We keep getting asked for a smaller drive by people who build solar trackers, heliostats and small dishes. They want one motorised unit, a dual-axis slewing drive, that sits on a post, turns the load all the way round and tilts it through 90 degrees. I expect 1,000 a year. The post head has six screws, M10 on a 100 mm circle. So do the two cheeks of the load bracket, which stand either side of the drive. Cheek spacing is yours, up to 170 mm. The cheeks reach 140 mm from the tilt axis and must swing clear. Nothing may sweep further than 400 mm from the post's axis.

It has to carry 10 kN along the tilt axis, 15 kN straight down, or 3 kN hung 500 mm in front of the post's axis. Each axis must move against 500 N m, do 90 degrees in five minutes, and have no more than 0.15 degrees of play. With the power off it stays put, and in a storm either axis must hold 5,800 N m. It lives outdoors: IP66, -25 to +60 °C. Two people lift it onto the post, so 32 kg with motors. Supply is 24 V DC, 60 W rated for both axes together. Our existing controller does the switching, current limiting and emergency stop, and wants movement reported to 0.01 degrees.

Works cost should stay under 900 euros, motors included. We have the usual general engineering shop: sheet metal, welding, turning, milling, grinding and gear cutting. Outside we can call on foundries, forges, moulders, extruders, heat treaters, platers and electronics assemblers.

---

**Storm load first, sun second**

Following the sun takes little. The storm figure of 5,800 N m is over ten times the 500 N m that the motors must move, so it sizes the metal. The motors only need 90° in 300 s, or 0.3°/s. With the power off, the gearing itself should hold.

**Two like stages, one on its back**

A linear actuator for tilt is the obvious rival. Hinged on a cheek at its full 140 mm reach, it has as little as 99 mm of lever over a 90° swing: 5,800 / 0.099 = 59 kN. It would also be a second kind of drive to make and stock. I use two worm stages instead, sharing worm, bearings, nuts, caps and gearmotor. The price aim decides this.

The azimuth ring is bolted to the post, and its housing turns round it with everything above. Turning the ring and fixing the housing would spare the lower motor's lead from moving, but would put the large seal on top, where water collects. This way it faces down. The tilt stage's seal faces sideways, so its housing has a rain hood. The hood stops 5 mm short of the load face.

The tilt axis lies 291 mm above the post. The highest thing under a cheek is a neck screw's head at 131.5 mm, which leaves 159 mm for the 140 mm cheek. The neck also leaves about 54 mm between foot and worm case, so that a 50 mm long screw can be slipped in sideways.

**Sharing 93 kN between teeth**

The 100 mm bolt circle leads to a 125 mm flange. A wheel of 31 teeth, module 4, fits behind it and passes through the 140 mm seal bore. Its pitch radius is 62.3 mm, so the storm puts 5,800 / 0.0623 = 93 kN along the worm.

On one tooth that is 93,000 / (23.5 × 4 × 0.36) = 2,750 MPa at the root. A cylindrical worm bears on one or two teeth, which leaves little for uneven sharing. An hourglass worm wraps the wheel, and three or four teeth share the load: 690 to 920 MPa on average. The price is a harder thread to make, and worm and ring have to be lapped and kept as a pair.

The lead angle is 6.5°, which locks at a friction above about 0.107. If friction falls to 0.10, the storm leaves 93,000 × 0.0177 × (0.1139 − 0.1064), about 12 N m, at the worm. The gearmotor is specified to hold 20 N m unpowered, so there is no brake.

**Keeping thrust out of the cap screws**

Four M6 screws of grade 10.9 yield at 4 × 20.1 × 940 = 76 kN, less than the thrust. So each worm bearing is backed by an M54 × 1.5 nut in the housing. About 7.2 mm of thread engages: 93,000 / (π × 53 × 7.2 × 0.75) = 103 MPa. The caps only seal, and each holds a pin that locks its nut. Nine holes in the nut and four ways to fit the square plate give steps of 1.5 / 36 = 0.04 mm. The gearmotor comes off with its adapter while the worm stays held.

**Stock bearings instead of a slewing ring**

A bought slewing ring would do, but the price aim favours two stock 32010 tapered bearings in each toothed ring, on a fixed 50 mm spindle. Their load centres are 67 mm apart, and each is rated at 88 kN static.

The azimuth pair has the harder life. The 10 kN side load acts high above it: 10 × (291 − 14) / 67 = 41 kN on the upper bearing. The tilt stage's storm torque arrives as a tipping moment: 5,800 / 0.067 = 87 kN on each. That is right at the rating, and a storm about the azimuth axis does the same to the tilt pair.

The same moment bends the spindle to 5,800,000 / 12,270 = 473 MPa, so both spindles are 42CrMo4. The neck, 70 mm outside and 48 mm inside, sees 5,800,000 / 26,200 = 221 MPa, so the ductile iron needs a grade with about 320 MPa proof stress.

Only the front cheek is driven. The rear one idles on a roller bearing that slides 0.5 mm each way, so it doesn't fight the tapered pair. A rigid bracket could pass a whole azimuth storm to it, across the 84 mm from the middle of the tapered pair: 5,800 / 0.084 = 69 kN. A ball bearing of the same bore and outside holds about 16 kN, so this one has a full set of cylindrical rollers, is 23 mm wide and is rated at over 90 kN static. Rollers stand less tilt than balls, so the bracket's two faces have to be parallel to about 0.1 mm across the flange. The faces are 155 mm apart.

In azimuth, the neck screws clamp the spindle's plate between housing and foot. At 40 kN each they hold 6 × 40 × 0.14 × 0.05 = 1.7 kN m by friction. Beyond that, three 12 mm dowels into each side carry the torque: 5,800 / (3 × 0.05) = 39 kN each with no help from friction, or 342 MPa in shear.

**Torque and speed at each axis**

Both axes use the same bought 24 V, 30 W brushed gearmotor, 1,528:1, giving 45 N m at 2 rpm. At 40% worm efficiency that makes 45 × 31 × 0.40 = 558 N m against the 500 needed, at 0.39°/s. The efficiency needs a friction of 0.15 or less, hence EP grease with MoS2.

The controller must limit each motor to 1.35 A, or 48 N m. A direct start at 5 A could put about 180 N m on the 12 mm shaft.

Two Hall latches under a four-pole magnet on the motor's tail give 2 × 1,528 × 31 = 95,000 pulses per output turn, or 0.004° each. They stand 45° apart, half a pole, so that the controller can tell the direction. They count movement only, so the controller has to find its own zero.

**How the pieces are made**

- Housings, caps and adapters are sand cast in ductile iron, then milled and painted. Walls round the teeth are about 6 mm, with 1.5° of draft.
- The toothed rings are C45, turned from slugs and hobbed, with hardened teeth and ground cup seats. Hollowing between the cups takes 0.4 kg out of each.
- The worms are 42CrMo4, turned, with the thread generated by a narrow blade, then hardened, superfinished and lapped in.
- Spindles, nuts, discs and the rear flange are turned. The motor covers are turned aluminium.

**Leads and grease**

Each motor ends in a sealed socket with six poles and earth. Both sockets ride on the turning part, so the controller limits azimuth to one turn for the sake of the leads. A turn of slack inside each cover lets it lift off before the wires pull.

Mesh and bearings share one greased cavity per stage. It has no vent, so it is filled with the blind end open, and the end cap is slackened for later filling. Otherwise pressure would sit on the lip seals. The rear bearing is packed with grease once, between two seals of its own.

**Order of assembly**

The spindle goes into the housing, then the worm with its bearings and nuts. The ring is wound into mesh after them, because the hourglass worm can't pass it. Shims under the central disc set 0.03 mm of preload. The nuts then centre the worm and take out its end play. Seals, grease, cap and motor follow, and finally the tilt stage is screwed onto the azimuth stage.

**Check against the brief**

- Mounting: met, six M10 on 100 mm at all three faces, cheeks 155 mm apart.
- Cheek swing: met, 159 mm free.
- Sweep: not shown yet, 345 mm as drawn but without the cable plug. Plug and cable bend have 55 mm left and must be chosen to fit. Larger worm bearings have to sit further out to clear the teeth, so the plug's room must be checked again.
- Range: met, both gears turn without end. A panel has to tilt to the side away from the motors, which stand out 333 mm.
- Working loads: the main bearings hold by calculation, 41 kN of 88 under the side load, at most 3 × 531 / 67 = 24 kN under the hung one, and 15 × 81 / 67 = 18 kN with all 15 kN on the front cheek. The rear roller bearing's share depends on the bracket's stiffness and is to be tested.
- Moving torque: 558 N m calculated; friction to be tested, cold grease above all.
- Speed: met, 90° in 233 s.
- Supply: met, 2 × 30 W rated; both motors at the current limit would draw 65 W, so the controller has to hold them to 2.5 A together.
- Play: about 0.12° expected after lapping, to be tested.
- Power-off and storm holding: missed as drawn, because of the worm bearings and the lack of dowels at post head and front cheek; the rest is to be tested. The main bearings are at their rating, and the edge of the worm's last turn is close to its limit. Before release, the bearing load with weight and preload added, and the stress in that edge with uneven sharing, have to be worked out. A stiff bracket could also pass part of an azimuth storm to the rear roller bearing, but at most 69 kN, which is within its rating. The screws at the post head and front cheek also hold only 1.7 kN m by friction, then slip and take 5,800 / (6 × 0.05) = 19 kN each in shear. Dowels are needed there too, and the model doesn't have their holes yet, so may post head and cheek be drilled for them? The loaded worm bearing has 73 kN of static thrust rating and is estimated to dent from about 3,400 N m. It should still hold at 5,800 but must then be changed. So the worm needs larger bearings, with at least 73 × 5,800 / 3,400 = 125 kN of static thrust rating, and a wider and longer case and nuts round them. At 52 × √(125 / 73) = 68 mm or more outside, they bring the case at least 8 mm closer to the neck screws and the post head, so each stage must sit higher by as much. The model below doesn't have these larger bearings yet, nor the case, nuts and heights that go with them, and they must be in it before it is released.
- Reported movement: met for the count, 0.004° a pulse against 0.01. It is counted at the motor, so the play comes on top when an axis reverses. Ending every move from the same side keeps the play out of the count only until a gust pushes the load across it. So at the load itself 0.01° is missed. Each output needs a sensor of its own, which isn't in the model yet, or will the motor's count do?
- IP66 and -25 to +60 °C: to be tested; the seals are NBR.
- Mass: missed, about 37 kg estimated against 32, and the larger worm bearings, case and nuts add to it. Walls of 6 mm and spindles at 473 MPa have no such weight to spare, so may the two stages be lifted one at a time and joined on the post? The neck screws would have to be sealed there, as their holes open into the grease.
- Cost: not shown, as nothing is costed yet. The works cost at 1,000 a year has to be added up and held against the 900 euros. Shared parts, stock bearings and sand castings serve it.

design.py (build123d, millimetres) builds the pieces and their assembly, and ends with product, the parts list, where each made piece names the folder of its shop programs. Its other words: bodies: what moves as one, the first standing still; joins: how the copies of a body hold; joints: a tree, each at 0 in the pose drawn; flexible: thin and springy; couples: gears, screws, belts and cables; cables: drawn only; order: each copy with the way it comes from, and how far; show: about six seconds of the product at work; stands: false if it is held, hung or bolted down; mounted: what a wall, door or bench holds; carries: the load of its use; yearly: how many are made in a year; spec: the ratings, loads, sizes and flows of such a product; drives: what moves each axis; tools: tool points with their payload; tolerances: datums, sizes and fits that matter, by piece. Part 1 of 2:

FILE: design.py
"""Dual-axis slewing drive, 3-inch size: two like worm stages, each with a 24 V planetary gearmotor."""
import math
from itertools import accumulate

from build123d import *


# ---- Layout. In a stage, z is the output axis, the worm lies along x in the plane z = 0, and the flange faces -z.
CENTRE_DISTANCE, CENTRE_TOLERANCE = 80, 0.03
FLANGE_FACES = (-45, -50)  # of the azimuth and the elevation stage
AZIMUTH_HEIGHT = -FLANGE_FACES[0]
ELEVATION_HEIGHT = 291
ELEVATION_TURN = 16.5
SLIP = 0.04  # comes off the diameter of spigots and hub seats
PRESS, LIGHT_PRESS = 0.02, 0.01  # m5 under the cones that sit at a shoulder, k5 under those that the discs draw up
CUP_PRESS = 0.04  # P7 round the output cups and the spindles' pilots; the worm's cups slide in H7
SLIDE = 0.02  # g6 under the rear bearing
LEAD_IN, SEAT_FILLET = 0.5, 0.8

# ---- Screws: pitch, head diameter, socket, clearance hole (ISO 4762, ISO 273)
PITCH = {2.5: 0.45, 3: 0.5, 4: 0.7, 5: 0.8, 6: 1, 8: 1.25, 10: 1.5}
HEAD = {4: 7, 5: 8.5, 6: 10, 8: 13, 10: 16}
SOCKET = {4: 3, 5: 4, 6: 5, 8: 6, 10: 8}
CLEARANCE = {2.5: 2.7, 3: 3.4, 4: 4.5, 5: 5.5, 6: 6.6, 8: 9, 10: 11}
DRILL_POINT = 140

# ---- Worm gear, 31:1
MODULE, TEETH, HELIX, PRESSURE_ANGLE = 4, 31, 6, 20
TEETH_FRONT, TEETH_BACK = -8.5, 15
PITCH_R = MODULE * TEETH / 2 / math.cos(math.radians(HELIX))
TIP_R, ROOT_R, THROAT_R = PITCH_R + 0.85 * MODULE, PITCH_R - 1.25 * MODULE, PITCH_R - 0.75 * MODULE  # short tips leave the worm a 27 mm core
WHEEL_LEAD = 2 * math.pi * PITCH_R / math.tan(math.radians(HELIX))
BACKLASH = 0.06  # at the pitch circle: 0.06 degrees as drawn, 0.09 as cut and about 0.12 once lapped, against the 0.15 allowed
END_RELIEF, FULL_TURNS = 0.1, 1.25  # the flanks bear fully for so many turns each way, then fall back to ease the teeth in and out
GROOVE_FLOOR, FLOOR_EASE, GROOVE_HEIGHT = TIP_R + 0.7, 0.9, 11
THREAD_END, CREST_END, THREAD_TURNS = 31, 17, 5  # the crest falls away on a flat cone, so that the last turn, which bears, keeps a blunt edge
WORM_D, WORM_END_D, WORM_NECK_D, WORM_DRIVE_END = 46, 36, 34, 65
INPUT_D, INPUT_DEPTH = 12, 37  # keyed 12 mm input, DIN 6885 key 4 x 4
INPUT_KEY, INPUT_KEYWAY_TO, INPUT_KEYWAY_LENGTH, INPUT_RELIEF = (4, 4, 28), 7.8, 31, 3
INPUT_KEY_FLOOR = INPUT_D / 2 - 2.5

# ---- Tapered roller bearings: bore, outside, width, cone, cup, rollers, contact angle
MAIN_BEARING = (50, 80, 20, 20, 15.5, 22, 14)  # 32010, 88 kN static
WORM_BEARING = (25, 52, 19.25, 18, 15, 16, 21)  # 32205 B, the steep series: 73 kN of static thrust
SPINDLE_D, MAIN_CUP_D, MAIN_WIDTH = MAIN_BEARING[:3]
MAIN_BORE = MAIN_CUP_D - CUP_PRESS
JOURNAL_D, WORM_BORE, WORM_BEARING_WIDTH = WORM_BEARING[:3]
WORM_CONE = 38
WORM_CUP = WORM_CONE + WORM_BEARING_WIDTH

# ---- Lip seals: shaft, bore, width
OUTPUT_SEAL = (125, 140, 8)
FACE_SEAL = (55, 80, 8)
REAR_SEAL = (58, 72, 8)
WORM_SEAL = (25, 35, 5)
CORD, GLAND_DEPTH, GLAND_WIDTH = 2, 1.5, 2.7  # O-rings at the mouths of the bores

# ---- Housings
DRAFT = math.tan(math.radians(1.5))
DRUM_R, DRUM_FACE, DRUM_BACK, DRUM_EDGE, WALL = 75, -35, 56, 5, 6
CORE_R, ROOM_R, ROOM_END = 66.5, 68.5, 18  # the room as cored, and as milled round the teeth
FLOOR_R, FLOOR_STEP = 57, 2  # its floor is milled over the flange's hub
CASE, CASE_END, CASE_CORNER, BLEND = 68, 68, 4, 3
TUNNEL_R, TUNNEL_END = 27, 42
CAP_SCREW_SQUARE, CAP_THREAD = 53, 14
PAD_R, PAD_TOP = 63.5, 62
PAD_GAP = 0.2  # the foot clamps the spindle's plate, and clears the rim round it
HOOD_FRONT, HOOD_R, HOOD_LIP, HOOD_RUN_OUT, HOOD_DROP = -45, 82.5, 5, -10, 10
NECK_R, NECK_BLEND, NECK_FADE, NECK_BORE_R = 35, 5, 20, 24
NECK_TOP = CENTRE_DISTANCE + CASE / 2 + NECK_BLEND
FOOT_R, FOOT_THICK, FOOT_EDGE = 62.5, 13, 1.5
FOOT_BOSS_D, FOOT_BOSS, FOOT_BOSS_BLEND = 17.5, 1.5, 2
FOOT_FACE = ELEVATION_HEIGHT - AZIMUTH_HEIGHT - PAD_TOP
FOOT_TOP = FOOT_FACE - FOOT_THICK
FOOT_SPIGOT_D, FOOT_SPIGOT = 60, 4
NIPPLE_D, NIPPLE_PITCH, NIPPLE_BOSS_D, NIPPLE_HOLE = 10, 1, 15, 10  # DIN 71412 A, M10 x 1
NIPPLE_SEAT = DRUM_R + 1
CASE_NIPPLE_SEAT = CENTRE_DISTANCE + CASE / 2 + 2

# ---- Flanges, discs and spindles, z from the mounting face. Mounting faces: six M10 on a 100 mm circle, 20 deep; in the rear flange they go through
FLANGE_D, BOLT_CIRCLE, BOLTS, BOLT_START, BOLT_DEPTH = OUTPUT_SEAL[0], 100, 6, 30, 20
WAIST = [(FLANGE_D / 2, -29), (59, -23), (56, -13), (56, TEETH_FRONT, -0.8)]  # from the worm's plane; it lets the hob run out clear of the seal land
FRONT_CONE, REAR_CONE = 12, 83  # back to back on either side of the teeth, their load centres 67 mm apart
SHOULDER_FRONT, SHOULDER_BACK = FRONT_CONE + MAIN_WIDTH, REAR_CONE - MAIN_WIDTH
SHOULDER_D, FLANGE_HUB_D, FLANGE_LENGTH = 72, 100, SHOULDER_BACK + MAIN_BEARING[4]
HOLLOW_D, HOLLOW_FILLET, SHOULDER_WIDTH, CUP_FILLET = 92, 1.5, 5, 0.6  # the ring is hollowed between its cups
ROOM_FLOOR = FLANGE_LENGTH + 1.5
DISC_D, DISC_SCREW_CIRCLE, DISC_TURN, DISC_COUNTERBORE, DISC_SUNK = FACE_SEAL[0], 26, 15, (14, 8.5), 1
DISC_THICK, DISC_COLLAR_D, DISC_COLLAR = 14, 62, 2.5
SHIM = (40, 50, 1)  # DIN 988, a pack of 0.2 to 1.8 mm in steps of 0.025
SPINDLE_FRONT, SPINDLE_THREAD, CENTRE_HOLE = DISC_SUNK + DISC_THICK + SHIM[2], 17, 4
SPINDLE_PLATE_D, SPINDLE_PLATE, SPINDLE_PILOT, ABUTMENT_D = 120, 11, 8, 62
SPINDLE_BACK = PAD_TOP + AZIMUTH_HEIGHT
SPINDLE_SEAT = SPINDLE_BACK - SPINDLE_PLATE
RECESS_D, SPINDLE_SPOT = SPINDLE_PLATE_D + 1, (17.5, 2)
DOWEL, DOWELS, DOWEL_FITS = (12, 20), 3, (11.98, 12.1)  # pressed into the azimuth spindle's plate, a slip fit in housing and foot
DOWEL_PROUD = DOWEL[1] - SPINDLE_PLATE

# ---- Rear flange, z from its mounting face
REAR_FACE, REAR_THICK = 105, 23
REAR_BEARING, ROLLER_D, ROLLERS, ROLLER_AT = (50, 80, 23), 9, 22, 2.5  # NCF 3010 CV, over 90 kN static: a rigid bracket could pass 69 kN to it
REAR_SHOULDER = FRONT_CONE + REAR_BEARING[2]
REAR_HUB, REAR_NOSE = (89, 38), (82, 44)  # diameter and end
CIRCLIP, CIRCLIP_GROOVE = (83.5, 70, 2.5), 2.65  # DIN 472 for an 80 mm bore
REAR_FLOAT = 0.5  # the rear disc seats on the stub, and the bearing slides so far each way to suit the load's bracket
FLANGE_SPAN = REAR_FACE - FLANGE_FACES[1]
STUB_SHOULDER, STUB_END = FLANGE_SPAN - REAR_SHOULDER - REAR_FLOAT, FLANGE_SPAN - DISC_SUNK - DISC_THICK + REAR_FLOAT

# ---- Bearing nuts, z from the cup
NUT_D, NUT_PITCH, NUT_TAP_DEPTH, NUT_GAP = 54, 1.5, 11, 0.5  # M54 x 1.5
NUT_CORE, NUT_CORE_DEPTH = NUT_D - NUT_PITCH, NUT_TAP_DEPTH + 2.5
NUT_LENGTH = CASE_END - NUT_GAP - WORM_CUP
NUT_NOSE, NUT_RECESS, NUT_BORE, SEAL_FLOOR = (51, 2), (42, 1.5), 30, 2.5
LOCK_CIRCLE, LOCK_ANGLE, LOCKS, LOCK_HOLE = 44, 45, 9, (4.3, 4.5)  # nine holes and the four ways of a square plate lock the nut every 0.04 mm
LOCK_PIN, LOCK_PIN_SEAT = (4, 8), 4.5

# ---- End cap and motor adapter
PLATE, CAP_THICK, ADAPTER_THICK, PLATE_CORNER = 66, 7.5, 9.5, 6
LOCK_WASHER = (6.1, 9.9, 1.6)  # DIN 7980
GASKET, GASKET_RECESS = (34, 50, 1), (52, 0.8)  # the gearhead squeezes it by a fifth and seats on the rim round it
SPIGOT_D, SPIGOT, ADAPTER_HOLE_D = WORM_SEAL[1] - SLIP, 2.5, 20
PILOT_D, PILOT, FACE_SCREW_CIRCLE, FACE_COUNTERBORE = 26, 3.5, 42, (9, 5.2)  # gearhead face

# ---- Gearmotor, z from its face
GEARHEAD_D, MOTOR_D, SEAM = 56, 60, 0.4
RING_START, BELL_START, CAN_START, BRUSH_BELL_START, COVER_START, COVER_END = 17, 83.5, 97.5, 179.5, 193.5, 238
NOTCH_WIDTH, NOTCH_LENGTH, TIE_CIRCLE, RING_SCREW_AT = 8, 11, 49, 79
SUN_TEETH, RING_TEETH, STAGES, PLANET_MODULE = 18, 60, 5, 0.7
STAGE_RATIO = 1 + RING_TEETH / SUN_TEETH
SUN_R, RING_R = PLANET_MODULE * SUN_TEETH / 2, PLANET_MODULE * RING_TEETH / 2
CARRIER_THICK, PLANET_WIDTHS, STAGE_GAP = 3, (4, 5, 6, 9, 12), 0.3  # from the motor to the output
BELL_SPIGOT_D, BELL_SPIGOT = 46, 10
PLANETS_AT = [BELL_START - BELL_SPIGOT - sum(PLANET_WIDTHS[:k + 1]) - k * (CARRIER_THICK + STAGE_GAP) - STAGE_GAP for k in range(STAGES)]
OUTPUT_SHAFT_END, OUTPUT_KEY_AT = -43, -27.5
GEARHEAD_BEARING, MOTOR_BEARING = (12, 24, 6), (8, 22, 7)  # 6901 and 608
FRONT_BEARING_AT, TAIL_BEARING_AT = 83, 185
CAN_WALL, ARMATURE_R, CORE_START, CORE_END = 3, 20, 110, 158
COMMUTATOR_R, BRUSH_AT, SHAFT_END = 8, 175, 216
COVER_EDGE = 5
COVER_BORE, COVER_WALL, COVER_SPIGOT, SOCKET_THREAD = 55, 9.5, 6, 6.5
COVER_SCREW_CIRCLE, COVER_SCREW_ANGLE, COVER_SINK_D = 45, 45, 9.2
COVER_RING, SCREW_RING, SCREW_GLAND = (52, 1.5), (4, 1), (5.6, 4.2)  # the small ring seals the plain shank of a cover screw
BELL_BACK = COVER_START + COVER_SPIGOT
TERMINALS, TERMINAL_HEIGHT, EARTH_AT = [(-5, -23), (5, -23)], 7, (-16, 16)
TAB, TERMINAL_FOOT, RECEPTACLE = (2.8, 0.8), 2, (4.4, 2.6, 11)
LOOP_R, LOOP_AT = 18, 222  # the wires lie in a turn under the cover, which lifts 50 mm before they are taut
SOCKET_HOLE, SOCKET_SCREWS, SOCKET_ANGLE, SOCKET_FLANGE = 18.5, 32, 135, 2.5
SOCKET_PIN_R, SOCKET_TAILS = 5, -12
SOCKET_RING = (20, 1.5)

# ---- Hall encoder
BOARD_D, BOARD_HOLE, BOARD_THICK, BOARD_SCREWS, BOARD_AT = 40, 10, 1.6, 31, 202.5
BOARD_TOP = BOARD_AT + BOARD_THICK
HALL_R, HALL_ANGLES = 8, (247.5, 292.5)
MAGNET_D, MAGNET_THICK, MAGNET_GAP, HUB_D, HUB = 20, 4, 2.2, 16, 5
SET_SCREW = Plane((HUB_D / 2, 0, MAGNET_THICK + HUB / 2), x_dir=(0, 0, 1), z_dir=(1, 0, 0))
HEADER_AT, HEADER_PITCH, HEADER_DRILL, PLUG_HEIGHT = 14, 2, 0.75, 8  # JST PH, four poles
HEADER_PINS = [((k - 1.5) * HEADER_PITCH, HEADER_AT) for k in range(4)]

UP = (Align.CENTER, Align.CENTER, Align.MIN)
DOWN = (Align.CENTER, Align.CENTER, Align.MAX)


def polar(radius, angle):
    return radius * math.cos(math.radians(angle)), radius * math.sin(math.radians(angle))


def circle_of(diameter, count, start=0):
    return [polar(diameter / 2, start + 360 * k / count) for k in range(count)]


def on_face(z, points, down=False):
    return Locations(*[Location((x, y, z), (180 if down else 0, 0, 0)) for x, y in points])


def section(*corners, plane=Plane.XZ):
    """An outline through corners; a third value is a chamfer or, if negative, a radius."""
    with BuildSketch(plane) as sketch:
        with BuildLine():
            Polyline(*[corner[:2] for corner in corners], close=True)
        make_face()
        for u, v, size in (corner for corner in corners if len(corner) == 3):
            vertex = sketch.vertices().sort_by_distance((u, v, 0))[0]
            chamfer(vertex, size) if size > 0 else fillet(vertex, -size)
    return sketch.sketch


def axis_of(face):
    return Axis(face.origin, face.z_dir)


def through(face):
    """The plane for a half section about a face's axis."""
    return Plane(face.origin, face.x_dir, -face.y_dir)


def tap_drill(d):
    return round(d - PITCH[d] + 0.01, 1)


def drill_depth(d, thread):
    return thread + 2.5 * PITCH[d]


def point_of(d):
    return d / 2 / math.tan(math.radians(DRILL_POINT / 2))


def drilled(d, depth):
    """A blind hole with the drill's point, at the current locations."""
    Cylinder(d / 2, depth, align=DOWN, mode=Mode.SUBTRACT)
    with Locations((0, 0, -depth)):
        Cone(0, d / 2, point_of(d), align=DOWN, mode=Mode.SUBTRACT)


def tapped(d, thread):
    """A blind tapped hole with its chamfer, at the current locations."""
    CounterSinkHole(d / 2, d / 2 + LEAD_IN, thread, 90)
    drilled(tap_drill(d), drill_depth(d, thread))


def dowel_holes():
    """Blind, reamed and chamfered, at the current locations."""
    CounterSinkHole(DOWEL_FITS[1] / 2, DOWEL[0] / 2 + LEAD_IN, DOWEL_PROUD + LEAD_IN, 90)
    Hole((DOWEL[0] - 0.2) / 2, DOWEL_PROUD + 2 * LEAD_IN)


BOLT_HOLES = circle_of(BOLT_CIRCLE, BOLTS, BOLT_START)
DISC_HOLES = circle_of(DISC_SCREW_CIRCLE, 4)
SPINDLE_HOLES = circle_of(DISC_SCREW_CIRCLE, 4, DISC_TURN)
HOUSING_DOWELS, FOOT_DOWELS = circle_of(BOLT_CIRCLE, DOWELS), circle_of(BOLT_CIRCLE, DOWELS, 180)
LOCK_HOLES = circle_of(LOCK_CIRCLE, LOCKS, LOCK_ANGLE)
CAP_HOLES = circle_of(CAP_SCREW_SQUARE * math.sqrt(2), 4, 45)
FACE_HOLES = circle_of(FACE_SCREW_CIRCLE, 4)
TIE_HOLES = circle_of(TIE_CIRCLE, 4, 45)
COVER_HOLES = circle_of(COVER_SCREW_CIRCLE, 2, COVER_SCREW_ANGLE)
SOCKET_HOLES = circle_of(SOCKET_SCREWS, 2, SOCKET_ANGLE)
SOCKET_PINS = [*circle_of(2 * SOCKET_PIN_R, 6), (0, 0)]
BOARD_HOLES = circle_of(BOARD_SCREWS, 2)
HALLS = [polar(HALL_R, angle) for angle in HALL_ANGLES]
WORM_AXIS = Plane((0, CENTRE_DISTANCE, 0), x_dir=(0, -1, 0), z_dir=(1, 0, 0))
CASE_ENDS = [Plane((side * CASE_END, CENTRE_DISTANCE, 0), x_dir=(0, -1, 0), z_dir=(side, 0, 0)) for side in (1, -1)]
FOOT = Plane((0, FOOT_FACE, 0), x_dir=(1, 0, 0), z_dir=(0, 1, 0))
TOP_NIPPLE = Plane((0, -NIPPLE_SEAT, 0), x_dir=(1, 0, 0), z_dir=(0, -1, 0))
CASE_NIPPLE = Plane((0, CASE_NIPPLE_SEAT, 0), x_dir=(1, 0, 0), z_dir=(0, 1, 0))


# ================================================================ Housings
def case_section(x):
    """The worm case across its length, with draft from the parting plane z = 0."""
    near, far, half = CENTRE_DISTANCE - CASE / 2, CENTRE_DISTANCE + CASE / 2, CASE / 2
    return section((near, -half, -CASE_CORNER), (far, -half, -CASE_CORNER), (far + half * DRAFT, 0), (far, half, -CASE_CORNER),
                   (near, half, -CASE_CORNER), (near - half * DRAFT, 0), plane=Plane.YZ.offset(x))


def stage_skin(pad):
    """Drum and worm case, as cast, with or without the pad for the neck."""
    back = [(PAD_R + (PAD_TOP - DRUM_BACK) * DRAFT, DRUM_BACK, -BLEND), (PAD_R, PAD_TOP - PAD_GAP), (0, PAD_TOP - PAD_GAP)] if pad else [(0, DRUM_BACK)]
    with BuildPart() as skin:
        revolve(section((0, DRUM_FACE), (DRUM_R + DRUM_FACE * DRAFT, DRUM_FACE, -1.5), (DRUM_R, 0), (DRUM_R - DRUM_BACK * DRAFT, DRUM_BACK, -DRUM_EDGE), *back), Axis.Z)
        drum_faces = skin.faces().filter_by(GeomType.CONE)
        extrude(case_section(-CASE_END), 2 * CASE_END, dir=(1, 0, 0))
        fillet([edge for edge in skin.edges(Select.NEW) if min(face.distance_to(edge @ 0.5) for face in drum_faces) < 0.01 and (edge @ 0.5).Z > 5 - CASE / 2], BLEND)
    return skin.part


def gear_room(face):
    """The cored room for flange, worm and grease, before the thick back wall that carries the spindle."""
    floor = face + ROOM_FLOOR - FLOOR_STEP
    with BuildPart() as room:
        revolve(section((0, DRUM_FACE), (CORE_R + DRUM_FACE * DRAFT, DRUM_FACE), (CORE_R, 0), (CORE_R - floor * DRAFT, floor, -NECK_BLEND), (0, floor)), Axis.Z)
        revolve(section((0, -TUNNEL_END), (TUNNEL_R, -TUNNEL_END, -BLEND), (TUNNEL_R, TUNNEL_END, -BLEND), (0, TUNNEL_END), plane=through(WORM_AXIS)), axis_of(WORM_AXIS))
    return room.part


def seat_mouth(bore, face, gland):
    """Corners at the mouth of a bore that opens toward +z, with or without an O-ring's gland."""
    if gland:
        return [(bore / 2, face - GLAND_DEPTH, 0.3), (bore / 2 + GLAND_WIDTH, face - GLAND_DEPTH), (bore / 2 + GLAND_WIDTH, face), (0, face)]
    return [(bore / 2, face - LEAD_IN), (bore / 2 + LEAD_IN, face), (0, face)]


def machine_stage(face):
    """Seal seat, room and spindle seat; then the worm's bore, with the threads for its nuts and the caps' tapped holes."""
    seal_r, seal_back, floor, seat = OUTPUT_SEAL[1] / 2, DRUM_FACE + OUTPUT_SEAL[2], face + ROOM_FLOOR, face + SPINDLE_SEAT
    revolve(section((0, DRUM_FACE), (seal_r + LEAD_IN, DRUM_FACE), (seal_r, DRUM_FACE + LEAD_IN), (seal_r, seal_back), (ROOM_R, seal_back), (ROOM_R, ROOM_END), (FLOOR_R, ROOM_END),
                    (FLOOR_R, floor), (MAIN_BORE / 2, floor), *seat_mouth(MAIN_BORE, seat, True)[:-1], (RECESS_D / 2, seat), (RECESS_D / 2, PAD_TOP), (0, PAD_TOP)),
            Axis.Z, mode=Mode.SUBTRACT)
    with on_face(seat, BOLT_HOLES):
        CounterSinkHole(5, 5 + LEAD_IN, seat - floor, 90)
    for end in CASE_ENDS:
        inner = TUNNEL_END - BLEND - CASE_END
        revolve(section((0, inner), (WORM_BORE / 2, inner), (WORM_BORE / 2, -NUT_CORE_DEPTH), (NUT_CORE / 2, -NUT_CORE_DEPTH), (NUT_CORE / 2, -NUT_TAP_DEPTH),
                        (NUT_D / 2, -NUT_TAP_DEPTH), *seat_mouth(NUT_D, 0, True), plane=through(end)), axis_of(end), mode=Mode.SUBTRACT)
        with Locations(end), Locations(*CAP_HOLES):
            tapped(6, CAP_THREAD)


def nipple_boss(seat):
    with Locations(seat):
        Cone(NIPPLE_BOSS_D / 2 + 3, NIPPLE_BOSS_D / 2, 3, align=DOWN)
        Hole(NIPPLE_D / 2, NIPPLE_HOLE)


def make_azimuth_housing():
    face = FLANGE_FACES[0]
    with BuildPart() as housing:
        add(stage_skin(True))
        add(gear_room(face), mode=Mode.SUBTRACT)
        machine_stage(face)
        with on_face(face + SPINDLE_SEAT, HOUSING_DOWELS):
            dowel_holes()
        nipple_boss(CASE_NIPPLE)
    return housing.part


def hood():
    """The rain hood flares out of the barrel and reaches a little below its middle."""
    inner = DRUM_R - 4
    flare = section((inner, DRUM_FACE), (DRUM_R + 1.5, DRUM_FACE, -2), (HOOD_R - HOOD_LIP, HOOD_FRONT, -1.5), (HOOD_R, HOOD_FRONT, -2.5),
                    (HOOD_R - 2, DRUM_FACE + 3, -30), (DRUM_R + HOOD_RUN_OUT * DRAFT - LEAD_IN, HOOD_RUN_OUT), (inner, HOOD_RUN_OUT), plane=Plane.YZ)
    side = section((-2 * HOOD_R, 0), (-2 * HOOD_R, HOOD_FRONT - 1), (HOOD_DROP - 1, HOOD_FRONT - 1, -6), (HOOD_DROP + 3, 0), plane=Plane.YZ)
    with BuildPart() as part:
        revolve(flare, Axis.Z)
        extrude(side, 2 * HOOD_R, both=True, mode=Mode.INTERSECT)
    return part.part


def foot_bosses(height):
    """A low boss under each neck screw; it flares into the foot."""
    skirt, full = FOOT_BOSS_D / 2 + FOOT_BOSS_BLEND + 0.1, 2 * FOOT_BOSS_BLEND
    with BuildPart(mode=Mode.PRIVATE) as boss:
        revolve(section((0, -1), (skirt, -1), (skirt, 0), (FOOT_BOSS_D / 2, 0, -FOOT_BOSS_BLEND), (FOOT_BOSS_D / 2, full), (0, full)), Axis.Z)
        split(bisect_by=Plane.XY.offset(height), keep=Keep.BOTTOM)
    with Locations(FOOT), on_face(-FOOT_THICK, BOLT_HOLES, down=True):
        add(boss.part)


def neck_oval(y, along, across):
    with BuildSketch(Plane.XZ.offset(-y)) as oval:
        Ellipse(along, across)
    return oval.sketch


def elevation_skin(boss=FOOT_BOSS):
    """The stage with its hood, neck and foot. The neck flares into the floor of the worm case, and fades into its front and back."""
    flare = [(NECK_TOP - rise, NECK_R + NECK_BLEND - inward, NECK_R - rise / 12) for inward, rise in (polar(NECK_BLEND, angle) for angle in range(0, 81, 20))]
    with BuildPart() as skin:
        add(stage_skin(False))
        add(hood())
        loft([neck_oval(*sizes) for sizes in flare])
        loft([neck_oval(*flare[-1]), neck_oval(NECK_TOP - NECK_FADE, flare[-1][1], CASE / 2 - 1)])
        revolve(section((0, NECK_TOP), (NECK_R, NECK_TOP), (NECK_R, FOOT_TOP, -NECK_BLEND), (FOOT_R, FOOT_TOP, -FOOT_EDGE), (FOOT_R, FOOT_FACE), (0, FOOT_FACE), plane=Plane.XY), Axis.Y)
        foot_bosses(boss)
    return skin.part


def neck_room(end):
    """The neck is cored out from the foot."""
    roof = CENTRE_DISTANCE + TUNNEL_R + WALL + 1
    with BuildPart() as room:
        revolve(section((0, roof), (NECK_BORE_R - 1, roof, -8), (NECK_BORE_R, FOOT_TOP), (NECK_BORE_R, end), (0, end), plane=Plane.XY), Axis.Y)
    return room.part


def make_elevation_housing():
    face, spigot_r, spigot_end = FLANGE_FACES[1], (FOOT_SPIGOT_D - SLIP) / 2, FOOT_FACE + FOOT_SPIGOT
    with BuildPart() as housing:
        add(elevation_skin())
        revolve(section((0, FOOT_FACE), (spigot_r, FOOT_FACE), (spigot_r, spigot_end, LEAD_IN), (0, spigot_end), plane=Plane.XY), Axis.Y)
        add([gear_room(face), neck_room(spigot_end)], mode=Mode.SUBTRACT)
        machine_stage(face)
        with Locations(FOOT):
            with Locations(*BOLT_HOLES):
                Hole(CLEARANCE[10] / 2, FOOT_THICK + FOOT_BOSS + 1)
            with Locations(*FOOT_DOWELS):
                dowel_holes()
        nipple_boss(TOP_NIPPLE)
    return housing.part


def square_plate(thick):
    """Cap or adapter, drafted from the joint face; its spigot enters the bearing nut, and its pin locks it."""
    with BuildSketch() as outline:
        RectangleRounded(PLATE, PLATE, PLATE_CORNER)
    extrude(outline.sketch, thick, taper=1.5)
    revolve(section((0, 0), (0, -SPIGOT), (SPIGOT_D / 2, -SPIGOT, LEAD_IN), (SPIGOT_D / 2, 0)), Axis.Z)
    with on_face(thick, CAP_HOLES):
        Hole(CLEARANCE[6] / 2, thick)
    with on_face(0, LOCK_HOLES[:1], down=True):
        drilled(LOCK_PIN[0], LOCK_PIN_SEAT)


def make_end_cap():
    with BuildPart() as cap:
        square_plate(CAP_THICK)
    return cap.part


def make_motor_adapter():
    pilot_floor = ADAPTER_THICK - PILOT - LEAD_IN
    with BuildPart() as adapter:
        square_plate(ADAPTER_THICK)
        revolve(section((0, -SPIGOT), (ADAPTER_HOLE_D / 2, -SPIGOT), (ADAPTER_HOLE_D / 2, pilot_floor), (PILOT_D / 2, pilot_floor),
                        *seat_mouth(PILOT_D, ADAPTER_THICK - GASKET_RECESS[1], False)), Axis.Z, mode=Mode.SUBTRACT)
        with Locations((0, 0, ADAPTER_THICK)):
            Hole(GASKET_RECESS[0] / 2, GASKET_RECESS[1])
        with on_face(-SPIGOT, FACE_HOLES, down=True):
            CounterBoreHole(CLEARANCE[5] / 2, FACE_COUNTERBORE[0] / 2, SPIGOT + FACE_COUNTERBORE[1], SPIGOT + ADAPTER_THICK)
    return adapter.part


def nut_section():
    (nose_d, nose), (recess_d, recess), seal_r = NUT_NOSE, NUT_RECESS, WORM_SEAL[1] / 2
    return section((NUT_BORE / 2, recess), (recess_d / 2, recess), (recess_d / 2, 0), (nose_d / 2, 0), (nose_d / 2, LEAD_IN), (NUT_D / 2, nose), (NUT_D / 2, NUT_LENGTH, LEAD_IN),
                   (seal_r, NUT_LENGTH, LEAD_IN), (seal_r, SEAL_FLOOR), (NUT_BORE / 2, SEAL_FLOOR))


def make_bearing_nut():
    """Two of them centre the worm's throat on the teeth, take out its end play, and lead its thrust into the case, past the caps and their screws."""
    with BuildPart() as nut:
        revolve(nut_section(), Axis.Z)
        with on_face(NUT_LENGTH, LOCK_HOLES):
            drilled(*LOCK_HOLE)
    return nut.part


# ================================================================ Worm gear
def tooth_half_angle(radius):
    """Half the angle that a wheel tooth spans at this radius."""
    transverse = math.atan(math.tan(math.radians(PRESSURE_ANGLE)) / math.cos(math.radians(HELIX)))
    local = math.acos(min(PITCH_R * math.cos(transverse) / radius, 1))
    return math.degrees(math.pi / 2 / TEETH + math.tan(transverse) - transverse - math.tan(local) + local)


def wheel_outline():
    """Involute teeth with rounded roots; one tooth lies on x."""
    radii = [ROOT_R + 2 + (TIP_R - ROOT_R - 2) * k / 4 for k in range(5)]
    side = [(ROOT_R, 170 / TEETH), (ROOT_R + 0.25, 141 / TEETH), (ROOT_R + 1, 123 / TEETH), *[(r, tooth_half_angle(r)) for r in radii]]
    with BuildSketch() as outline:
        with BuildLine():
            for centre in (360 * k / TEETH for k in range(TEETH)):
                rise = Spline(*[polar(r, centre - a) for r, a in side])
                fall = Spline(*[polar(r, centre + a) for r, a in side])
                ThreePointArc(rise @ 1, polar(TIP_R, centre), fall @ 1)
                Line(fall @ 0, polar(ROOT_R, centre + 360 / TEETH - side[0][1]))
        make_face()
    return outline.face()


def groove_floor(turns):
    return CENTRE_DISTANCE - GROOVE_FLOOR * math.cos(FLOOR_EASE * 2 * math.pi * turns / TEETH)


def swept(side, radius, turns, past):
    """Where along the worm a tooth's flank meets a point of the groove that has turned past the middle plane by an angle, in radians."""
    play = BACKLASH / 2 + END_RELIEF * max(abs(turns) - FULL_TURNS, 0) ** 2
    tooth = (2 * math.pi * turns - past) / TEETH + 2 * math.pi * radius * math.sin(past) / WHEEL_LEAD + side * play / PITCH_R
    reach, angle = CENTRE_DISTANCE - radius * math.cos(past), tooth
    for _ in range(6):
        angle = tooth + side * math.radians(tooth_half_angle(reach / math.cos(angle)))
    return reach * math.tan(angle)


def flank(side, radii, turns):
    """The envelope of the helical tooth, as z at rising radii; it never overhangs."""
    reached = [max(side * swept(side, radius, turns, math.radians(past)) for past in range(-44, 45, 2)) for radius in radii]
    return [side * z for z in accumulate(reached, max)]


def groove_section(turns):
    radii = [groove_floor(turns) + GROOVE_HEIGHT * k / 9 for k in range(10)]
    with BuildSketch(Plane.XZ.rotated((0, 0, 360 * turns))) as groove:
        with BuildLine():
            low, high = (Spline(*zip(radii, flank(side, radii, turns))) for side in (-1, 1))
            Line(low @ 0, high @ 0)
            Line(low @ 1, high @ 1)
        make_face()
    return groove.sketch


def worm_section(stock=0):
    """The hourglass blank between its journals; stock is left on the journals for grinding."""
    journal, neck = (JOURNAL_D + PRESS) / 2 + stock, WORM_NECK_D / 2
    with BuildSketch(Plane.XZ) as blank:
        add(section((0, 1 - WORM_CUP), (journal, 1 - WORM_CUP, 1 + stock), (journal, -WORM_CONE, -SEAT_FILLET), (neck, -WORM_CONE, LEAD_IN), (neck, -THREAD_END, -0.8),
                    (WORM_END_D / 2, -THREAD_END), (WORM_D / 2, -CREST_END), (WORM_D / 2, CREST_END), (WORM_END_D / 2, THREAD_END), (neck, THREAD_END, -0.8),
                    (neck, WORM_CONE, LEAD_IN), (journal, WORM_CONE, -SEAT_FILLET), (journal, WORM_DRIVE_END, 1 + stock), (0, WORM_DRIVE_END), plane=Plane.XY))
        with Locations((CENTRE_DISTANCE, 0)):
            Circle(THROAT_R, mode=Mode.SUBTRACT)
    return blank.sketch


def make_worm():
    """Enveloping worm, one start, right hand: its flanks are conjugate to the helical teeth, and three or four bear along a line, with 700 MPa at the rated torque."""
    steps = 10
    with BuildPart() as worm:
        revolve(worm_section(), Axis.Z)
        for half_turn in range(-THREAD_TURNS, THREAD_TURNS):
            loft([groove_section((half_turn + k / steps) / 2) for k in range(steps + 1)], mode=Mode.SUBTRACT)
        with Locations((0, 0, WORM_DRIVE_END)):
            CounterSinkHole(INPUT_D / 2, INPUT_D / 2 + LEAD_IN, INPUT_DEPTH - 2, 90)
            drilled(INPUT_D - 0.2, INPUT_DEPTH)
            Box(INPUT_KEYWAY_TO, INPUT_KEY[0], INPUT_KEYWAY_LENGTH, align=(Align.MIN, Align.CENTER, Align.MAX), mode=Mode.SUBTRACT)
        with Locations((0, 0, WORM_DRIVE_END - INPUT_KEYWAY_LENGTH)):
            Cylinder(INPUT_KEYWAY_TO + LEAD_IN, INPUT_RELIEF, align=DOWN, mode=Mode.SUBTRACT)
    return worm.part


# ================================================================ Outputs
def flange_section(middle, rim_r=TIP_R, stock=0):
    """middle: the worm's plane. Stock is left in the cup seats for grinding."""
    cup_r, shoulder_r, hub_r = MAIN_BORE / 2 - stock, SHOULDER_D / 2, FLANGE_HUB_D / 2
    front, back = SHOULDER_FRONT + SHOULDER_WIDTH, SHOULDER_BACK - SHOULDER_WIDTH
    return section((cup_r, 0, LEAD_IN + stock), (FLANGE_D / 2, 0, 1), *[(r, middle + z, *edge) for r, z, *edge in WAIST], (rim_r, middle + TEETH_FRONT), (rim_r, middle + TEETH_BACK),
                   (hub_r, middle + TEETH_BACK, -1), (hub_r, FLANGE_LENGTH, 1), (cup_r, FLANGE_LENGTH, LEAD_IN + stock), (cup_r, SHOULDER_BACK, -CUP_FILLET), (shoulder_r, SHOULDER_BACK),
                   (shoulder_r, back), (HOLLOW_D / 2, back, -HOLLOW_FILLET), (HOLLOW_D / 2, front, -HOLLOW_FILLET), (shoulder_r, front), (shoulder_r, SHOULDER_FRONT),
                   (cup_r, SHOULDER_FRONT, -CUP_FILLET))


def toothed_flange(middle):
    """The slewing ring: mounting flange, worm wheel and both cup seats in one piece. Its teeth are induction hardened to 50 HRC."""
    width, body_r = TEETH_BACK - TEETH_FRONT, ROOT_R - 0.3
    with BuildPart() as flange:
        teeth = Solid.extrude_linear_with_rotation(wheel_outline(), (0, 0, 0), (0, 0, width), 360 * width / WHEEL_LEAD)
        add(Location((0, 0, middle + TEETH_FRONT), 360 * TEETH_FRONT / WHEEL_LEAD) * teeth)
        Cylinder(WAIST[-1][0] - 1, FLANGE_LENGTH, align=UP, mode=Mode.SUBTRACT)
        revolve(flange_section(middle, body_r), Axis.Z)
        with on_face(0, BOLT_HOLES, down=True):
            tapped(10, BOLT_DEPTH)
    return flange.part


def make_base_flange():
    return toothed_flange(-FLANGE_FACES[0])


def make_output_flange():
    return toothed_flange(-FLANGE_FACES[1])


def rear_flange_section(groove=True):
    (hub_d, hub_end), (nose_d, nose_end), bore_r, groove_r = REAR_HUB, REAR_NOSE, MAIN_BORE / 2, CIRCLIP[0] / 2
    seat = [(bore_r, FRONT_CONE), (groove_r, FRONT_CONE), (groove_r, FRONT_CONE - CIRCLIP_GROOVE), (bore_r, FRONT_CONE - CIRCLIP_GROOVE)] if groove else []
    return section((bore_r, 0, LEAD_IN), (FLANGE_D / 2, 0, 1), (FLANGE_D / 2, REAR_THICK, 0.8), (hub_d / 2, REAR_THICK, -1), (hub_d / 2, hub_end, LEAD_IN), (nose_d / 2, hub_end, -1),
                   (nose_d / 2, nose_end, LEAD_IN), (REAR_SEAL[1] / 2, nose_end, LEAD_IN), (REAR_SEAL[1] / 2, REAR_SHOULDER), (bore_r, REAR_SHOULDER), *seat)


def make_rear_flange():
    """It carries the far side of the load's bracket and turns with it, on a bearing of its own; the torque goes through the front flange."""
    with BuildPart() as flange:
        revolve(rear_flange_section(), Axis.Z)
        with on_face(0, BOLT_HOLES, down=True):
            CounterSinkHole(5, 5 + LEAD_IN, REAR_THICK, 90)
    return flange.part


def disc_section():
    collar, spigot_r = FRONT_CONE - DISC_SUNK, (SPINDLE_D - SLIP) / 2
    return section((0, 0), (DISC_D / 2, 0, LEAD_IN), (DISC_D / 2, collar - DISC_COLLAR), (DISC_COLLAR_D / 2, collar - DISC_COLLAR, LEAD_IN), (DISC_COLLAR_D / 2, collar, LEAD_IN),
                   (spigot_r, collar), (spigot_r, DISC_THICK, LEAD_IN), (0, DISC_THICK))


def make_central_disc():
    """It stands still with the spindle while flange and face seal turn round it; its collar holds the bearing, and its spigot seats on the shims or, at the rear, on the stub."""
    with BuildPart() as disc:
        revolve(disc_section(), Axis.Z)
        with on_face(0, DISC_HOLES, down=True):
            CounterBoreHole(CLEARANCE[8] / 2, DISC_COUNTERBORE[0] / 2, DISC_COUNTERBORE[1], DISC_THICK)
    return disc.part


def spindle_section(stock, *back):
    """The seats of both cones, the pilot and the plate. Stock is left on the seats for grinding."""
    front, rear, pilot = (SPINDLE_D + LIGHT_PRESS) / 2 + stock, (SPINDLE_D + PRESS) / 2 + stock, SPINDLE_SEAT - SPINDLE_PILOT
    centre = [(0, SPINDLE_FRONT + CENTRE_HOLE), (CENTRE_HOLE * math.tan(math.radians(30)), SPINDLE_FRONT)]
    return section(*centre, (front, SPINDLE_FRONT, LEAD_IN + stock), (front, SHOULDER_BACK - 2), (rear, SHOULDER_BACK), (rear, REAR_CONE, -SEAT_FILLET), (ABUTMENT_D / 2, REAR_CONE, LEAD_IN),
                   (ABUTMENT_D / 2, pilot, -2), (MAIN_CUP_D / 2, pilot, LEAD_IN), (MAIN_CUP_D / 2, SPINDLE_SEAT, -0.5), (SPINDLE_PLATE_D / 2, SPINDLE_SEAT, LEAD_IN),
                   (SPINDLE_PLATE_D / 2, SPINDLE_BACK, LEAD_IN), *back)


def azimuth_spindle_section(stock=0):
    floor = SPINDLE_BACK - FOOT_SPIGOT - LEAD_IN
    return spindle_section(stock, (FOOT_SPIGOT_D / 2, SPINDLE_BACK, LEAD_IN), (FOOT_SPIGOT_D / 2, floor), (0, floor))


def make_azimuth_spindle():
    """The neck screws clamp its plate between housing and foot; three dowels reach into each and carry the azimuth torque."""
    with BuildPart() as spindle:
        revolve(azimuth_spindle_section(), Axis.Z)
        with on_face(SPINDLE_FRONT, SPINDLE_HOLES, down=True):
            tapped(8, SPINDLE_THREAD)
        with on_face(SPINDLE_BACK, BOLT_HOLES):
            Hole(CLEARANCE[10] / 2, SPINDLE_PLATE)
        with on_face(SPINDLE_BACK, HOUSING_DOWELS + FOOT_DOWELS):
            CounterSinkHole(DOWEL_FITS[0] / 2, DOWEL[0] / 2 + LEAD_IN, SPINDLE_PLATE, 90)
    return spindle.part


def elevation_spindle_section(stock=0):
    land, seat = REAR_SEAL[0] / 2, (REAR_BEARING[0] - SLIDE) / 2 + stock
    return spindle_section(stock, (land, SPINDLE_BACK, -1), (land, STUB_SHOULDER, 1), (seat, STUB_SHOULDER, -SEAT_FILLET), (seat, STUB_END, LEAD_IN + stock), (0, STUB_END))


def make_elevation_spindle():
    """Its plate is screwed to the back of the housing, and its stub carries the rear flange."""
    with BuildPart() as spindle:
        revolve(elevation_spindle_section(), Axis.Z)
        with on_face(SPINDLE_FRONT, SPINDLE_HOLES, down=True):
            tapped(8, SPINDLE_THREAD)
        with on_face(STUB_END, SPINDLE_HOLES):
            tapped(8, SPINDLE_THREAD)
        with on_face(SPINDLE_BACK, BOLT_HOLES):
            CounterBoreHole(CLEARANCE[10] / 2, SPINDLE_SPOT[0] / 2, SPINDLE_SPOT[1], SPINDLE_PLATE)
    return spindle.part


def ring(bore, outside, width):
    with BuildPart() as part:
        Cylinder(outside / 2, width, align=UP)
        Cylinder(bore / 2, width, align=UP, mode=Mode.SUBTRACT)
    return part.part


# ================================================================ Motor cover and Hall board
def cover_section():
    length = COVER_END - COVER_START
    return section((COVER_BORE / 2, 0, LEAD_IN), (MOTOR_D / 2, 0, SEAM), (MOTOR_D / 2, length, -COVER_EDGE), (SOCKET_HOLE / 2, length),
                   (SOCKET_HOLE / 2, length - COVER_WALL), (COVER_BORE / 2, length - COVER_WALL, -2))


def make_motor_cover():
    with BuildPart() as cover:
        revolve(cover_section(), Axis.Z)
        with on_face(COVER_END - COVER_START, COVER_HOLES):
            CounterSinkHole(CLEARANCE[4] / 2, COVER_SINK_D / 2, COVER_WALL + 1, 90)
            Hole(SCREW_GLAND[0] / 2, SCREW_GLAND[1])
        with on_face(COVER_END - COVER_START, SOCKET_HOLES):
            tapped(3, SOCKET_THREAD)
    return cover.part


def make_hall_board():
    with BuildPart() as board:
        with BuildSketch():
            Circle(BOARD_D / 2)
            Circle(BOARD_HOLE / 2, mode=Mode.SUBTRACT)
            with Locations(*BOARD_HOLES):
                Circle(CLEARANCE[2.5] / 2, mode=Mode.SUBTRACT)
            with Locations(*HEADER_PINS):
                Circle(HEADER_DRILL / 2, mode=Mode.SUBTRACT)
        extrude(amount=BOARD_THICK)
    return board.part


# ================================================================ Bought: the gearmotor
# Teeth, windings and brush springs are undrawn, and the planets stand fast on their carriers
def make_gearhead_flange():
    bearing_r, outer = GEARHEAD_BEARING[1] / 2, GEARHEAD_D / 2
    with BuildPart() as flange:
        revolve(section((INPUT_D / 2 + 1, -PILOT), ((PILOT_D - SLIP) / 2, -PILOT, 0.3), ((PILOT_D - SLIP) / 2, 0), (outer, 0, SEAM), (outer, RING_START, SEAM),
                        (bearing_r, RING_START), (bearing_r, 1), (INPUT_D / 2 + 1, 1)), Axis.Z)
        with BuildSketch():
            with PolarLocations(TIE_CIRCLE / 2 + NOTCH_WIDTH / 2, 4, 45):
                SlotOverall(2 * NOTCH_WIDTH, NOTCH_WIDTH)
        extrude(amount=NOTCH_LENGTH, mode=Mode.SUBTRACT)
        with on_face(RING_START, TIE_HOLES):
            Hole(CLEARANCE[4] / 2)
        with on_face(0, FACE_HOLES, down=True):
            Hole(2.5, 12)
    return flange.part


RING_SCREWS = [Plane((*polar(GEARHEAD_D / 2 - 0.4, a), RING_SCREW_AT), x_dir=(0, 0, 1), z_dir=(*polar(1, a), 0)) for a in (45, 135, 225, 315)]


def make_ring_gear():
    outer, step = GEARHEAD_D / 2, BELL_START - BELL_SPIGOT
    with BuildPart() as gear:
        revolve(section((RING_R, RING_START), (outer, RING_START, SEAM), (outer, BELL_START), (BELL_SPIGOT_D / 2, BELL_START), (BELL_SPIGOT_D / 2, step), (RING_R, step)), Axis.Z)
        with on_face(RING_START, TIE_HOLES, down=True):
            Hole(2, 13)
        with Locations(*RING_SCREWS):
            CounterSinkHole(2.1, 3.9, 6, 90)
            Cylinder(3.9, 1, align=UP, mode=Mode.SUBTRACT)
    return gear.part


def planets(z, width):
    with Locations((0, 0, z)), PolarLocations((RING_R + SUN_R) / 2, 3):
        Cylinder((RING_R - SUN_R) / 2 - SLIP, width, align=UP)


def make_gearhead_output():
    planets_at = PLANETS_AT[-1]
    shaft_r = (INPUT_D - SLIP / 2) / 2
    with BuildPart() as output:
        revolve(section((0, OUTPUT_SHAFT_END), (shaft_r, OUTPUT_SHAFT_END, LEAD_IN), (shaft_r, RING_START), (shaft_r + 1.5, RING_START), (shaft_r + 1.5, RING_START + 1),
                        (RING_R - 1.5, RING_START + 1), (RING_R - 1.5, planets_at), (0, planets_at)), Axis.Z)
        planets(planets_at, PLANET_WIDTHS[-1])
        with BuildSketch(Plane((INPUT_KEY_FLOOR, 0, OUTPUT_KEY_AT), x_dir=(0, 0, 1), z_dir=(1, 0, 0))):
            SlotOverall(INPUT_KEY[2], INPUT_KEY[0])
        extrude(amount=INPUT_KEY[1], mode=Mode.SUBTRACT)
    return output.part


def make_planet_stage(k):
    """A carrier with its three planets, and the sun of the next stage."""
    with BuildPart() as stage:
        with Locations((0, 0, PLANETS_AT[k] - CARRIER_THICK)):
            Cylinder(RING_R - 1.5, CARRIER_THICK, align=UP)
            Cylinder(SUN_R, PLANET_WIDTHS[k + 1], align=DOWN)
        planets(PLANETS_AT[k], PLANET_WIDTHS[k])
    return stage.part


def make_motor_bell():
    outer, bearing_r, shaft_r = MOTOR_D / 2, MOTOR_BEARING[1] / 2, MOTOR_BEARING[0] / 2 + 1
    start, seat_end = BELL_START - BELL_SPIGOT, FRONT_BEARING_AT + MOTOR_BEARING[2]
    with BuildPart() as bell:
        revolve(section((shaft_r, start), (BELL_SPIGOT_D / 2, start), (BELL_SPIGOT_D / 2, BELL_START), (outer, BELL_START, 0.8), (outer, CAN_START, SEAM), (outer - CAN_WALL, CAN_START),
                        (outer - CAN_WALL, CAN_START + 2), (outer - 2 * CAN_WALL, CAN_START + 2), (outer - 2 * CAN_WALL, seat_end), (bearing_r, seat_end),
                        (bearing_r, FRONT_BEARING_AT), (shaft_r, FRONT_BEARING_AT)), Axis.Z)
        with Locations(*RING_SCREWS):
            Hole(2, 12)
    return bell.part


def make_motor_can():
    outer = MOTOR_D / 2
    with BuildPart() as can:
        revolve(section((outer - CAN_WALL, CAN_START), (outer, CAN_START, SEAM), (outer, BRUSH_BELL_START, SEAM), (outer - CAN_WALL, BRUSH_BELL_START)), Axis.Z)
    return can.part


def make_field_magnet():
    inner, outer = ARMATURE_R + 0.6, MOTOR_D / 2 - CAN_WALL
    with BuildPart() as magnet:
        revolve(section((inner, CORE_START - 3), (outer, CORE_START - 3), (outer, CORE_END + 3), (inner, CORE_END + 3)), Axis.Z, 135)
    return magnet.part


def make_armature():
    """Shaft, first sun, slotted core, winding heads and commutator."""
    shaft_r, head_r, sun_end = MOTOR_BEARING[0] / 2, ARMATURE_R - 2, BELL_START - BELL_SPIGOT - STAGE_GAP
    sun_start, shoulder = PLANETS_AT[0] + STAGE_GAP, FRONT_BEARING_AT + MOTOR_BEARING[2]
    with BuildPart() as armature:
        revolve(section((0, sun_start), (SUN_R, sun_start), (SUN_R, sun_end), (shaft_r, sun_end), (shaft_r, shoulder), (shaft_r + 1, shoulder),
                        (shaft_r + 1, CORE_START - 10), (head_r, CORE_START - 10, -6), (head_r, CORE_START), (ARMATURE_R, CORE_START), (ARMATURE_R, CORE_END), (head_r, CORE_END),
                        (head_r, CORE_END + 10, -6), (COMMUTATOR_R, CORE_END + 10), (COMMUTATOR_R, BRUSH_AT + 6), (shaft_r + 1, BRUSH_AT + 6), (shaft_r + 1, TAIL_BEARING_AT),
                        (shaft_r, TAIL_BEARING_AT), (shaft_r, SHAFT_END, LEAD_IN), (0, SHAFT_END)), Axis.Z)
        with Locations((0, 0, CORE_START)), PolarLocations(ARMATURE_R, 12):
            Box(3, 2, CORE_END - CORE_START, align=UP, mode=Mode.SUBTRACT)
    return armature.part


def make_brush():
    with BuildPart() as brush:
        with Locations((COMMUTATOR_R + SLIP, 0, BRUSH_AT)):
            Box(14, 5, 7, align=(Align.MIN, Align.CENTER, Align.CENTER))
    return brush.part

def make_brush_bell():
    outer, bearing_r, shaft_r = MOTOR_D / 2, MOTOR_BEARING[1] / 2, MOTOR_BEARING[0] / 2 + 1
    spigot_r, seat_end, groove = (COVER_BORE - 2 * SLIP) / 2, TAIL_BEARING_AT + MOTOR_BEARING[2], COVER_START + COVER_SPIGOT / 2
    groove_r = COVER_BORE / 2 - 0.8 * COVER_RING[1]
    with BuildPart() as bell:
        revolve(section((shaft_r, BELL_BACK), (shaft_r, seat_end), (bearing_r, seat_end), (bearing_r, TAIL_BEARING_AT), (outer - 2 * CAN_WALL, TAIL_BEARING_AT),
                        (outer - 2 * CAN_WALL, BRUSH_BELL_START - 2), (outer - CAN_WALL, BRUSH_BELL_START - 2), (outer - CAN_WALL, BRUSH_BELL_START), (outer, BRUSH_BELL_START, SEAM),
                        (outer, COVER_START, SEAM), (spigot_r, COVER_START), (spigot_r, groove - 1), (groove_r, groove - 1), (groove_r, groove + 1), (spigot_r, groove + 1),
                        (spigot_r, BELL_BACK, LEAD_IN)), Axis.Z)
        with Locations((0, 0, BRUSH_AT - 5)), PolarLocations(COMMUTATOR_R + 9, 2):
            Box(12, 8, TAIL_BEARING_AT - BRUSH_AT + 5, align=UP)
        with PolarLocations(0, 2):
            add(make_brush(), mode=Mode.SUBTRACT)
        with on_face(BELL_BACK, BOARD_HOLES):
            Cylinder(2.7, BOARD_AT - BELL_BACK, align=UP)
        with on_face(BOARD_AT, BOARD_HOLES):
            Hole(1.25, 7)
        with on_face(BELL_BACK, COVER_HOLES):
            Hole(2, 10)
        with on_face(BELL_BACK, [EARTH_AT]):
            Hole(1.5, 8)
    return bell.part


def make_motor_terminal():
    """A 2.8 mm tab in its insulator."""
    with BuildPart() as terminal:
        Box(5, 3, TERMINAL_FOOT, align=UP)
        Box(*TAB, TERMINAL_HEIGHT, align=UP)
    return terminal.part


def make_receptacle():
    with BuildPart() as receptacle:
        Box(*RECEPTACLE, align=UP)
        Box(TAB[0], TAB[1] - SLIP, TERMINAL_HEIGHT - TERMINAL_FOOT + LEAD_IN, align=UP, mode=Mode.SUBTRACT)
    return receptacle.part


def make_encoder_magnet():
    """The ring on its hub; one set screw frees it, and the board behind it."""
    with BuildPart() as magnet:
        Cylinder(MAGNET_D / 2, MAGNET_THICK, align=UP)
        Cylinder(HUB_D / 2, MAGNET_THICK + HUB, align=UP)
        Hole((MOTOR_BEARING[0] + SLIP) / 2)
        with Locations(SET_SCREW):
            Hole(1.5, HUB_D / 2)
    return magnet.part


def make_earth_tag():
    with BuildPart() as tag:
        with BuildSketch():
            Circle(2.8)
            Rectangle(7, 2.6, align=(Align.MIN, Align.CENTER))
            Circle(1.6, mode=Mode.SUBTRACT)
        extrude(amount=0.5)
        with Locations((6.25, 0, 0)):
            Box(1.5, 2.6, 4, align=UP)
    return tag.part


def make_socket():
    """Flanged socket, 6 poles and earth, for a plug with a coarse-threaded ring."""
    ridges = [corner for z in (8, 11) for corner in ((10.3, z), (11.8, z + 0.9), (11.8, z + 1.5), (10.3, z + 2.4))]
    with BuildPart() as socket:
        with BuildSketch():
            SlotOverall(SOCKET_SCREWS + 8, 9, rotation=SOCKET_ANGLE)
            Ellipse(SOCKET_SCREWS / 2 + 2, 13.5, rotation=SOCKET_ANGLE)
        extrude(amount=SOCKET_FLANGE)
        revolve(section((0, SOCKET_TAILS + 4), (SOCKET_HOLE / 2 - 0.25, SOCKET_TAILS + 4, LEAD_IN), (SOCKET_HOLE / 2 - 0.25, 1), (13, 1), (13, 7, -1), (10.3, 7), *ridges,
                        (8.7, 13.4), (8.7, 18, LEAD_IN), (7.5, 18), (7.5, 8), (0, 8)), Axis.Z)
        add(ring(SOCKET_RING[0] - LEAD_IN, SOCKET_RING[0] + 2.5 * SOCKET_RING[1], 0.75 * SOCKET_RING[1]), mode=Mode.SUBTRACT)
        with on_face(SOCKET_TAILS, SOCKET_PINS):
            Cylinder(0.8, 16 - SOCKET_TAILS, align=UP)
        with Locations((7.5, 0, 8)):
            Box(2, 1.6, 9, align=UP)
        with on_face(SOCKET_FLANGE, SOCKET_HOLES):
            Hole(CLEARANCE[3] / 2)
    return socket.part


def make_hall_latch():
    """SOT-23, soldered under the magnet."""
    with BuildPart() as latch:
        Box(2.9, 1.3, 1.1, align=UP)
        with Locations((-0.95, -0.9, 0), (0.95, -0.9, 0), (0, 0.9, 0)):
            Box(0.4, 0.6, 0.15, align=UP)
    return latch.part


def make_header():
    with BuildPart() as header:
        with Locations((0, HEADER_AT + 0.55, 0)):
            Box(9.9, 4.5, 6, align=UP)
        with Locations((0, HEADER_AT + 0.55, 1.5)):
            Box(8.9, 3.5, 4.5, align=UP, mode=Mode.SUBTRACT)
        with on_face(-3.2, HEADER_PINS):
            Cylinder(0.3, 3.2, align=UP)
    return header.part


def make_plug():
    with BuildPart() as plug:
        with Locations((0, HEADER_AT + 0.55, 1.5)):
            Box(8.9, 3.5 + SLIP, PLUG_HEIGHT - 1.5, align=UP)
        with Locations((0, HEADER_AT + 0.55, 6)):
            Box(9.8, 4.5, PLUG_HEIGHT - 6, align=UP)
    return plug.part


# ================================================================ Bought: bearings, seals and fasteners
def raceway(bearing, z):
    """Radius of the cup's raceway; the cone's back face is z = 0."""
    bore, outside, width, _, cup, _, angle = bearing
    return outside / 2 - 0.07 * (outside - bore) - (z - width + cup) * math.tan(math.radians(angle))


def make_cup(bearing):
    _, outside, width, _, cup, *_ = bearing
    with BuildPart() as part:
        revolve(section((raceway(bearing, width - cup), width - cup), (outside / 2, width - cup, 0.3), (outside / 2, width, 1), (raceway(bearing, width), width)), Axis.Z)
    return part.part


def make_cone(bearing):
    # Inner ring and rollers are one solid, without the cage
    bore, outside, width, cone, cup, count, angle = bearing
    roller, start, end = 0.2 * (outside - bore), width - cup + 0.8, cone - 2
    track = [raceway(bearing, z) - roller for z in (start, end)]
    tilt = math.radians(angle)
    with BuildPart() as part:
        revolve(section((bore / 2, 0, 1), (track[0] + 0.4 * roller, 0), (track[0] + 0.4 * roller, start - 1), (track[0], start - 1), (track[1], end), (track[1] + 1, end),
                        (track[1] + 1, cone), (bore / 2, cone, 0.3)), Axis.Z)
        with PolarLocations(raceway(bearing, start) - (roller / 2 + 0.02) / math.cos(tilt), count), Locations(Location((0, 0, start), (0, -angle, 0))):
            Cylinder(roller / 2, end - start - 1, align=UP)
    return part.part


ROLLER_CIRCLE = (REAR_BEARING[0] + REAR_BEARING[1]) / 2


def make_rear_bearing_inner():
    # Inner ring and rollers are one solid; the set is full, so there is no cage
    bore, _, width = REAR_BEARING
    rib_r, track_r, rib = ROLLER_CIRCLE / 2 - 2, (ROLLER_CIRCLE - ROLLER_D) / 2 + 0.1, ROLLER_AT - 0.5
    with BuildPart() as inner:
        revolve(section((bore / 2, 0, 1), (rib_r, 0), (rib_r, rib), (track_r, rib), (track_r, width - rib), (rib_r, width - rib), (rib_r, width), (bore / 2, width, 1)), Axis.Z)
        with on_face(ROLLER_AT, circle_of(ROLLER_CIRCLE, ROLLERS, 180 / ROLLERS)):
            Cylinder(ROLLER_D / 2, width - 2 * ROLLER_AT, align=UP)
    return inner.part
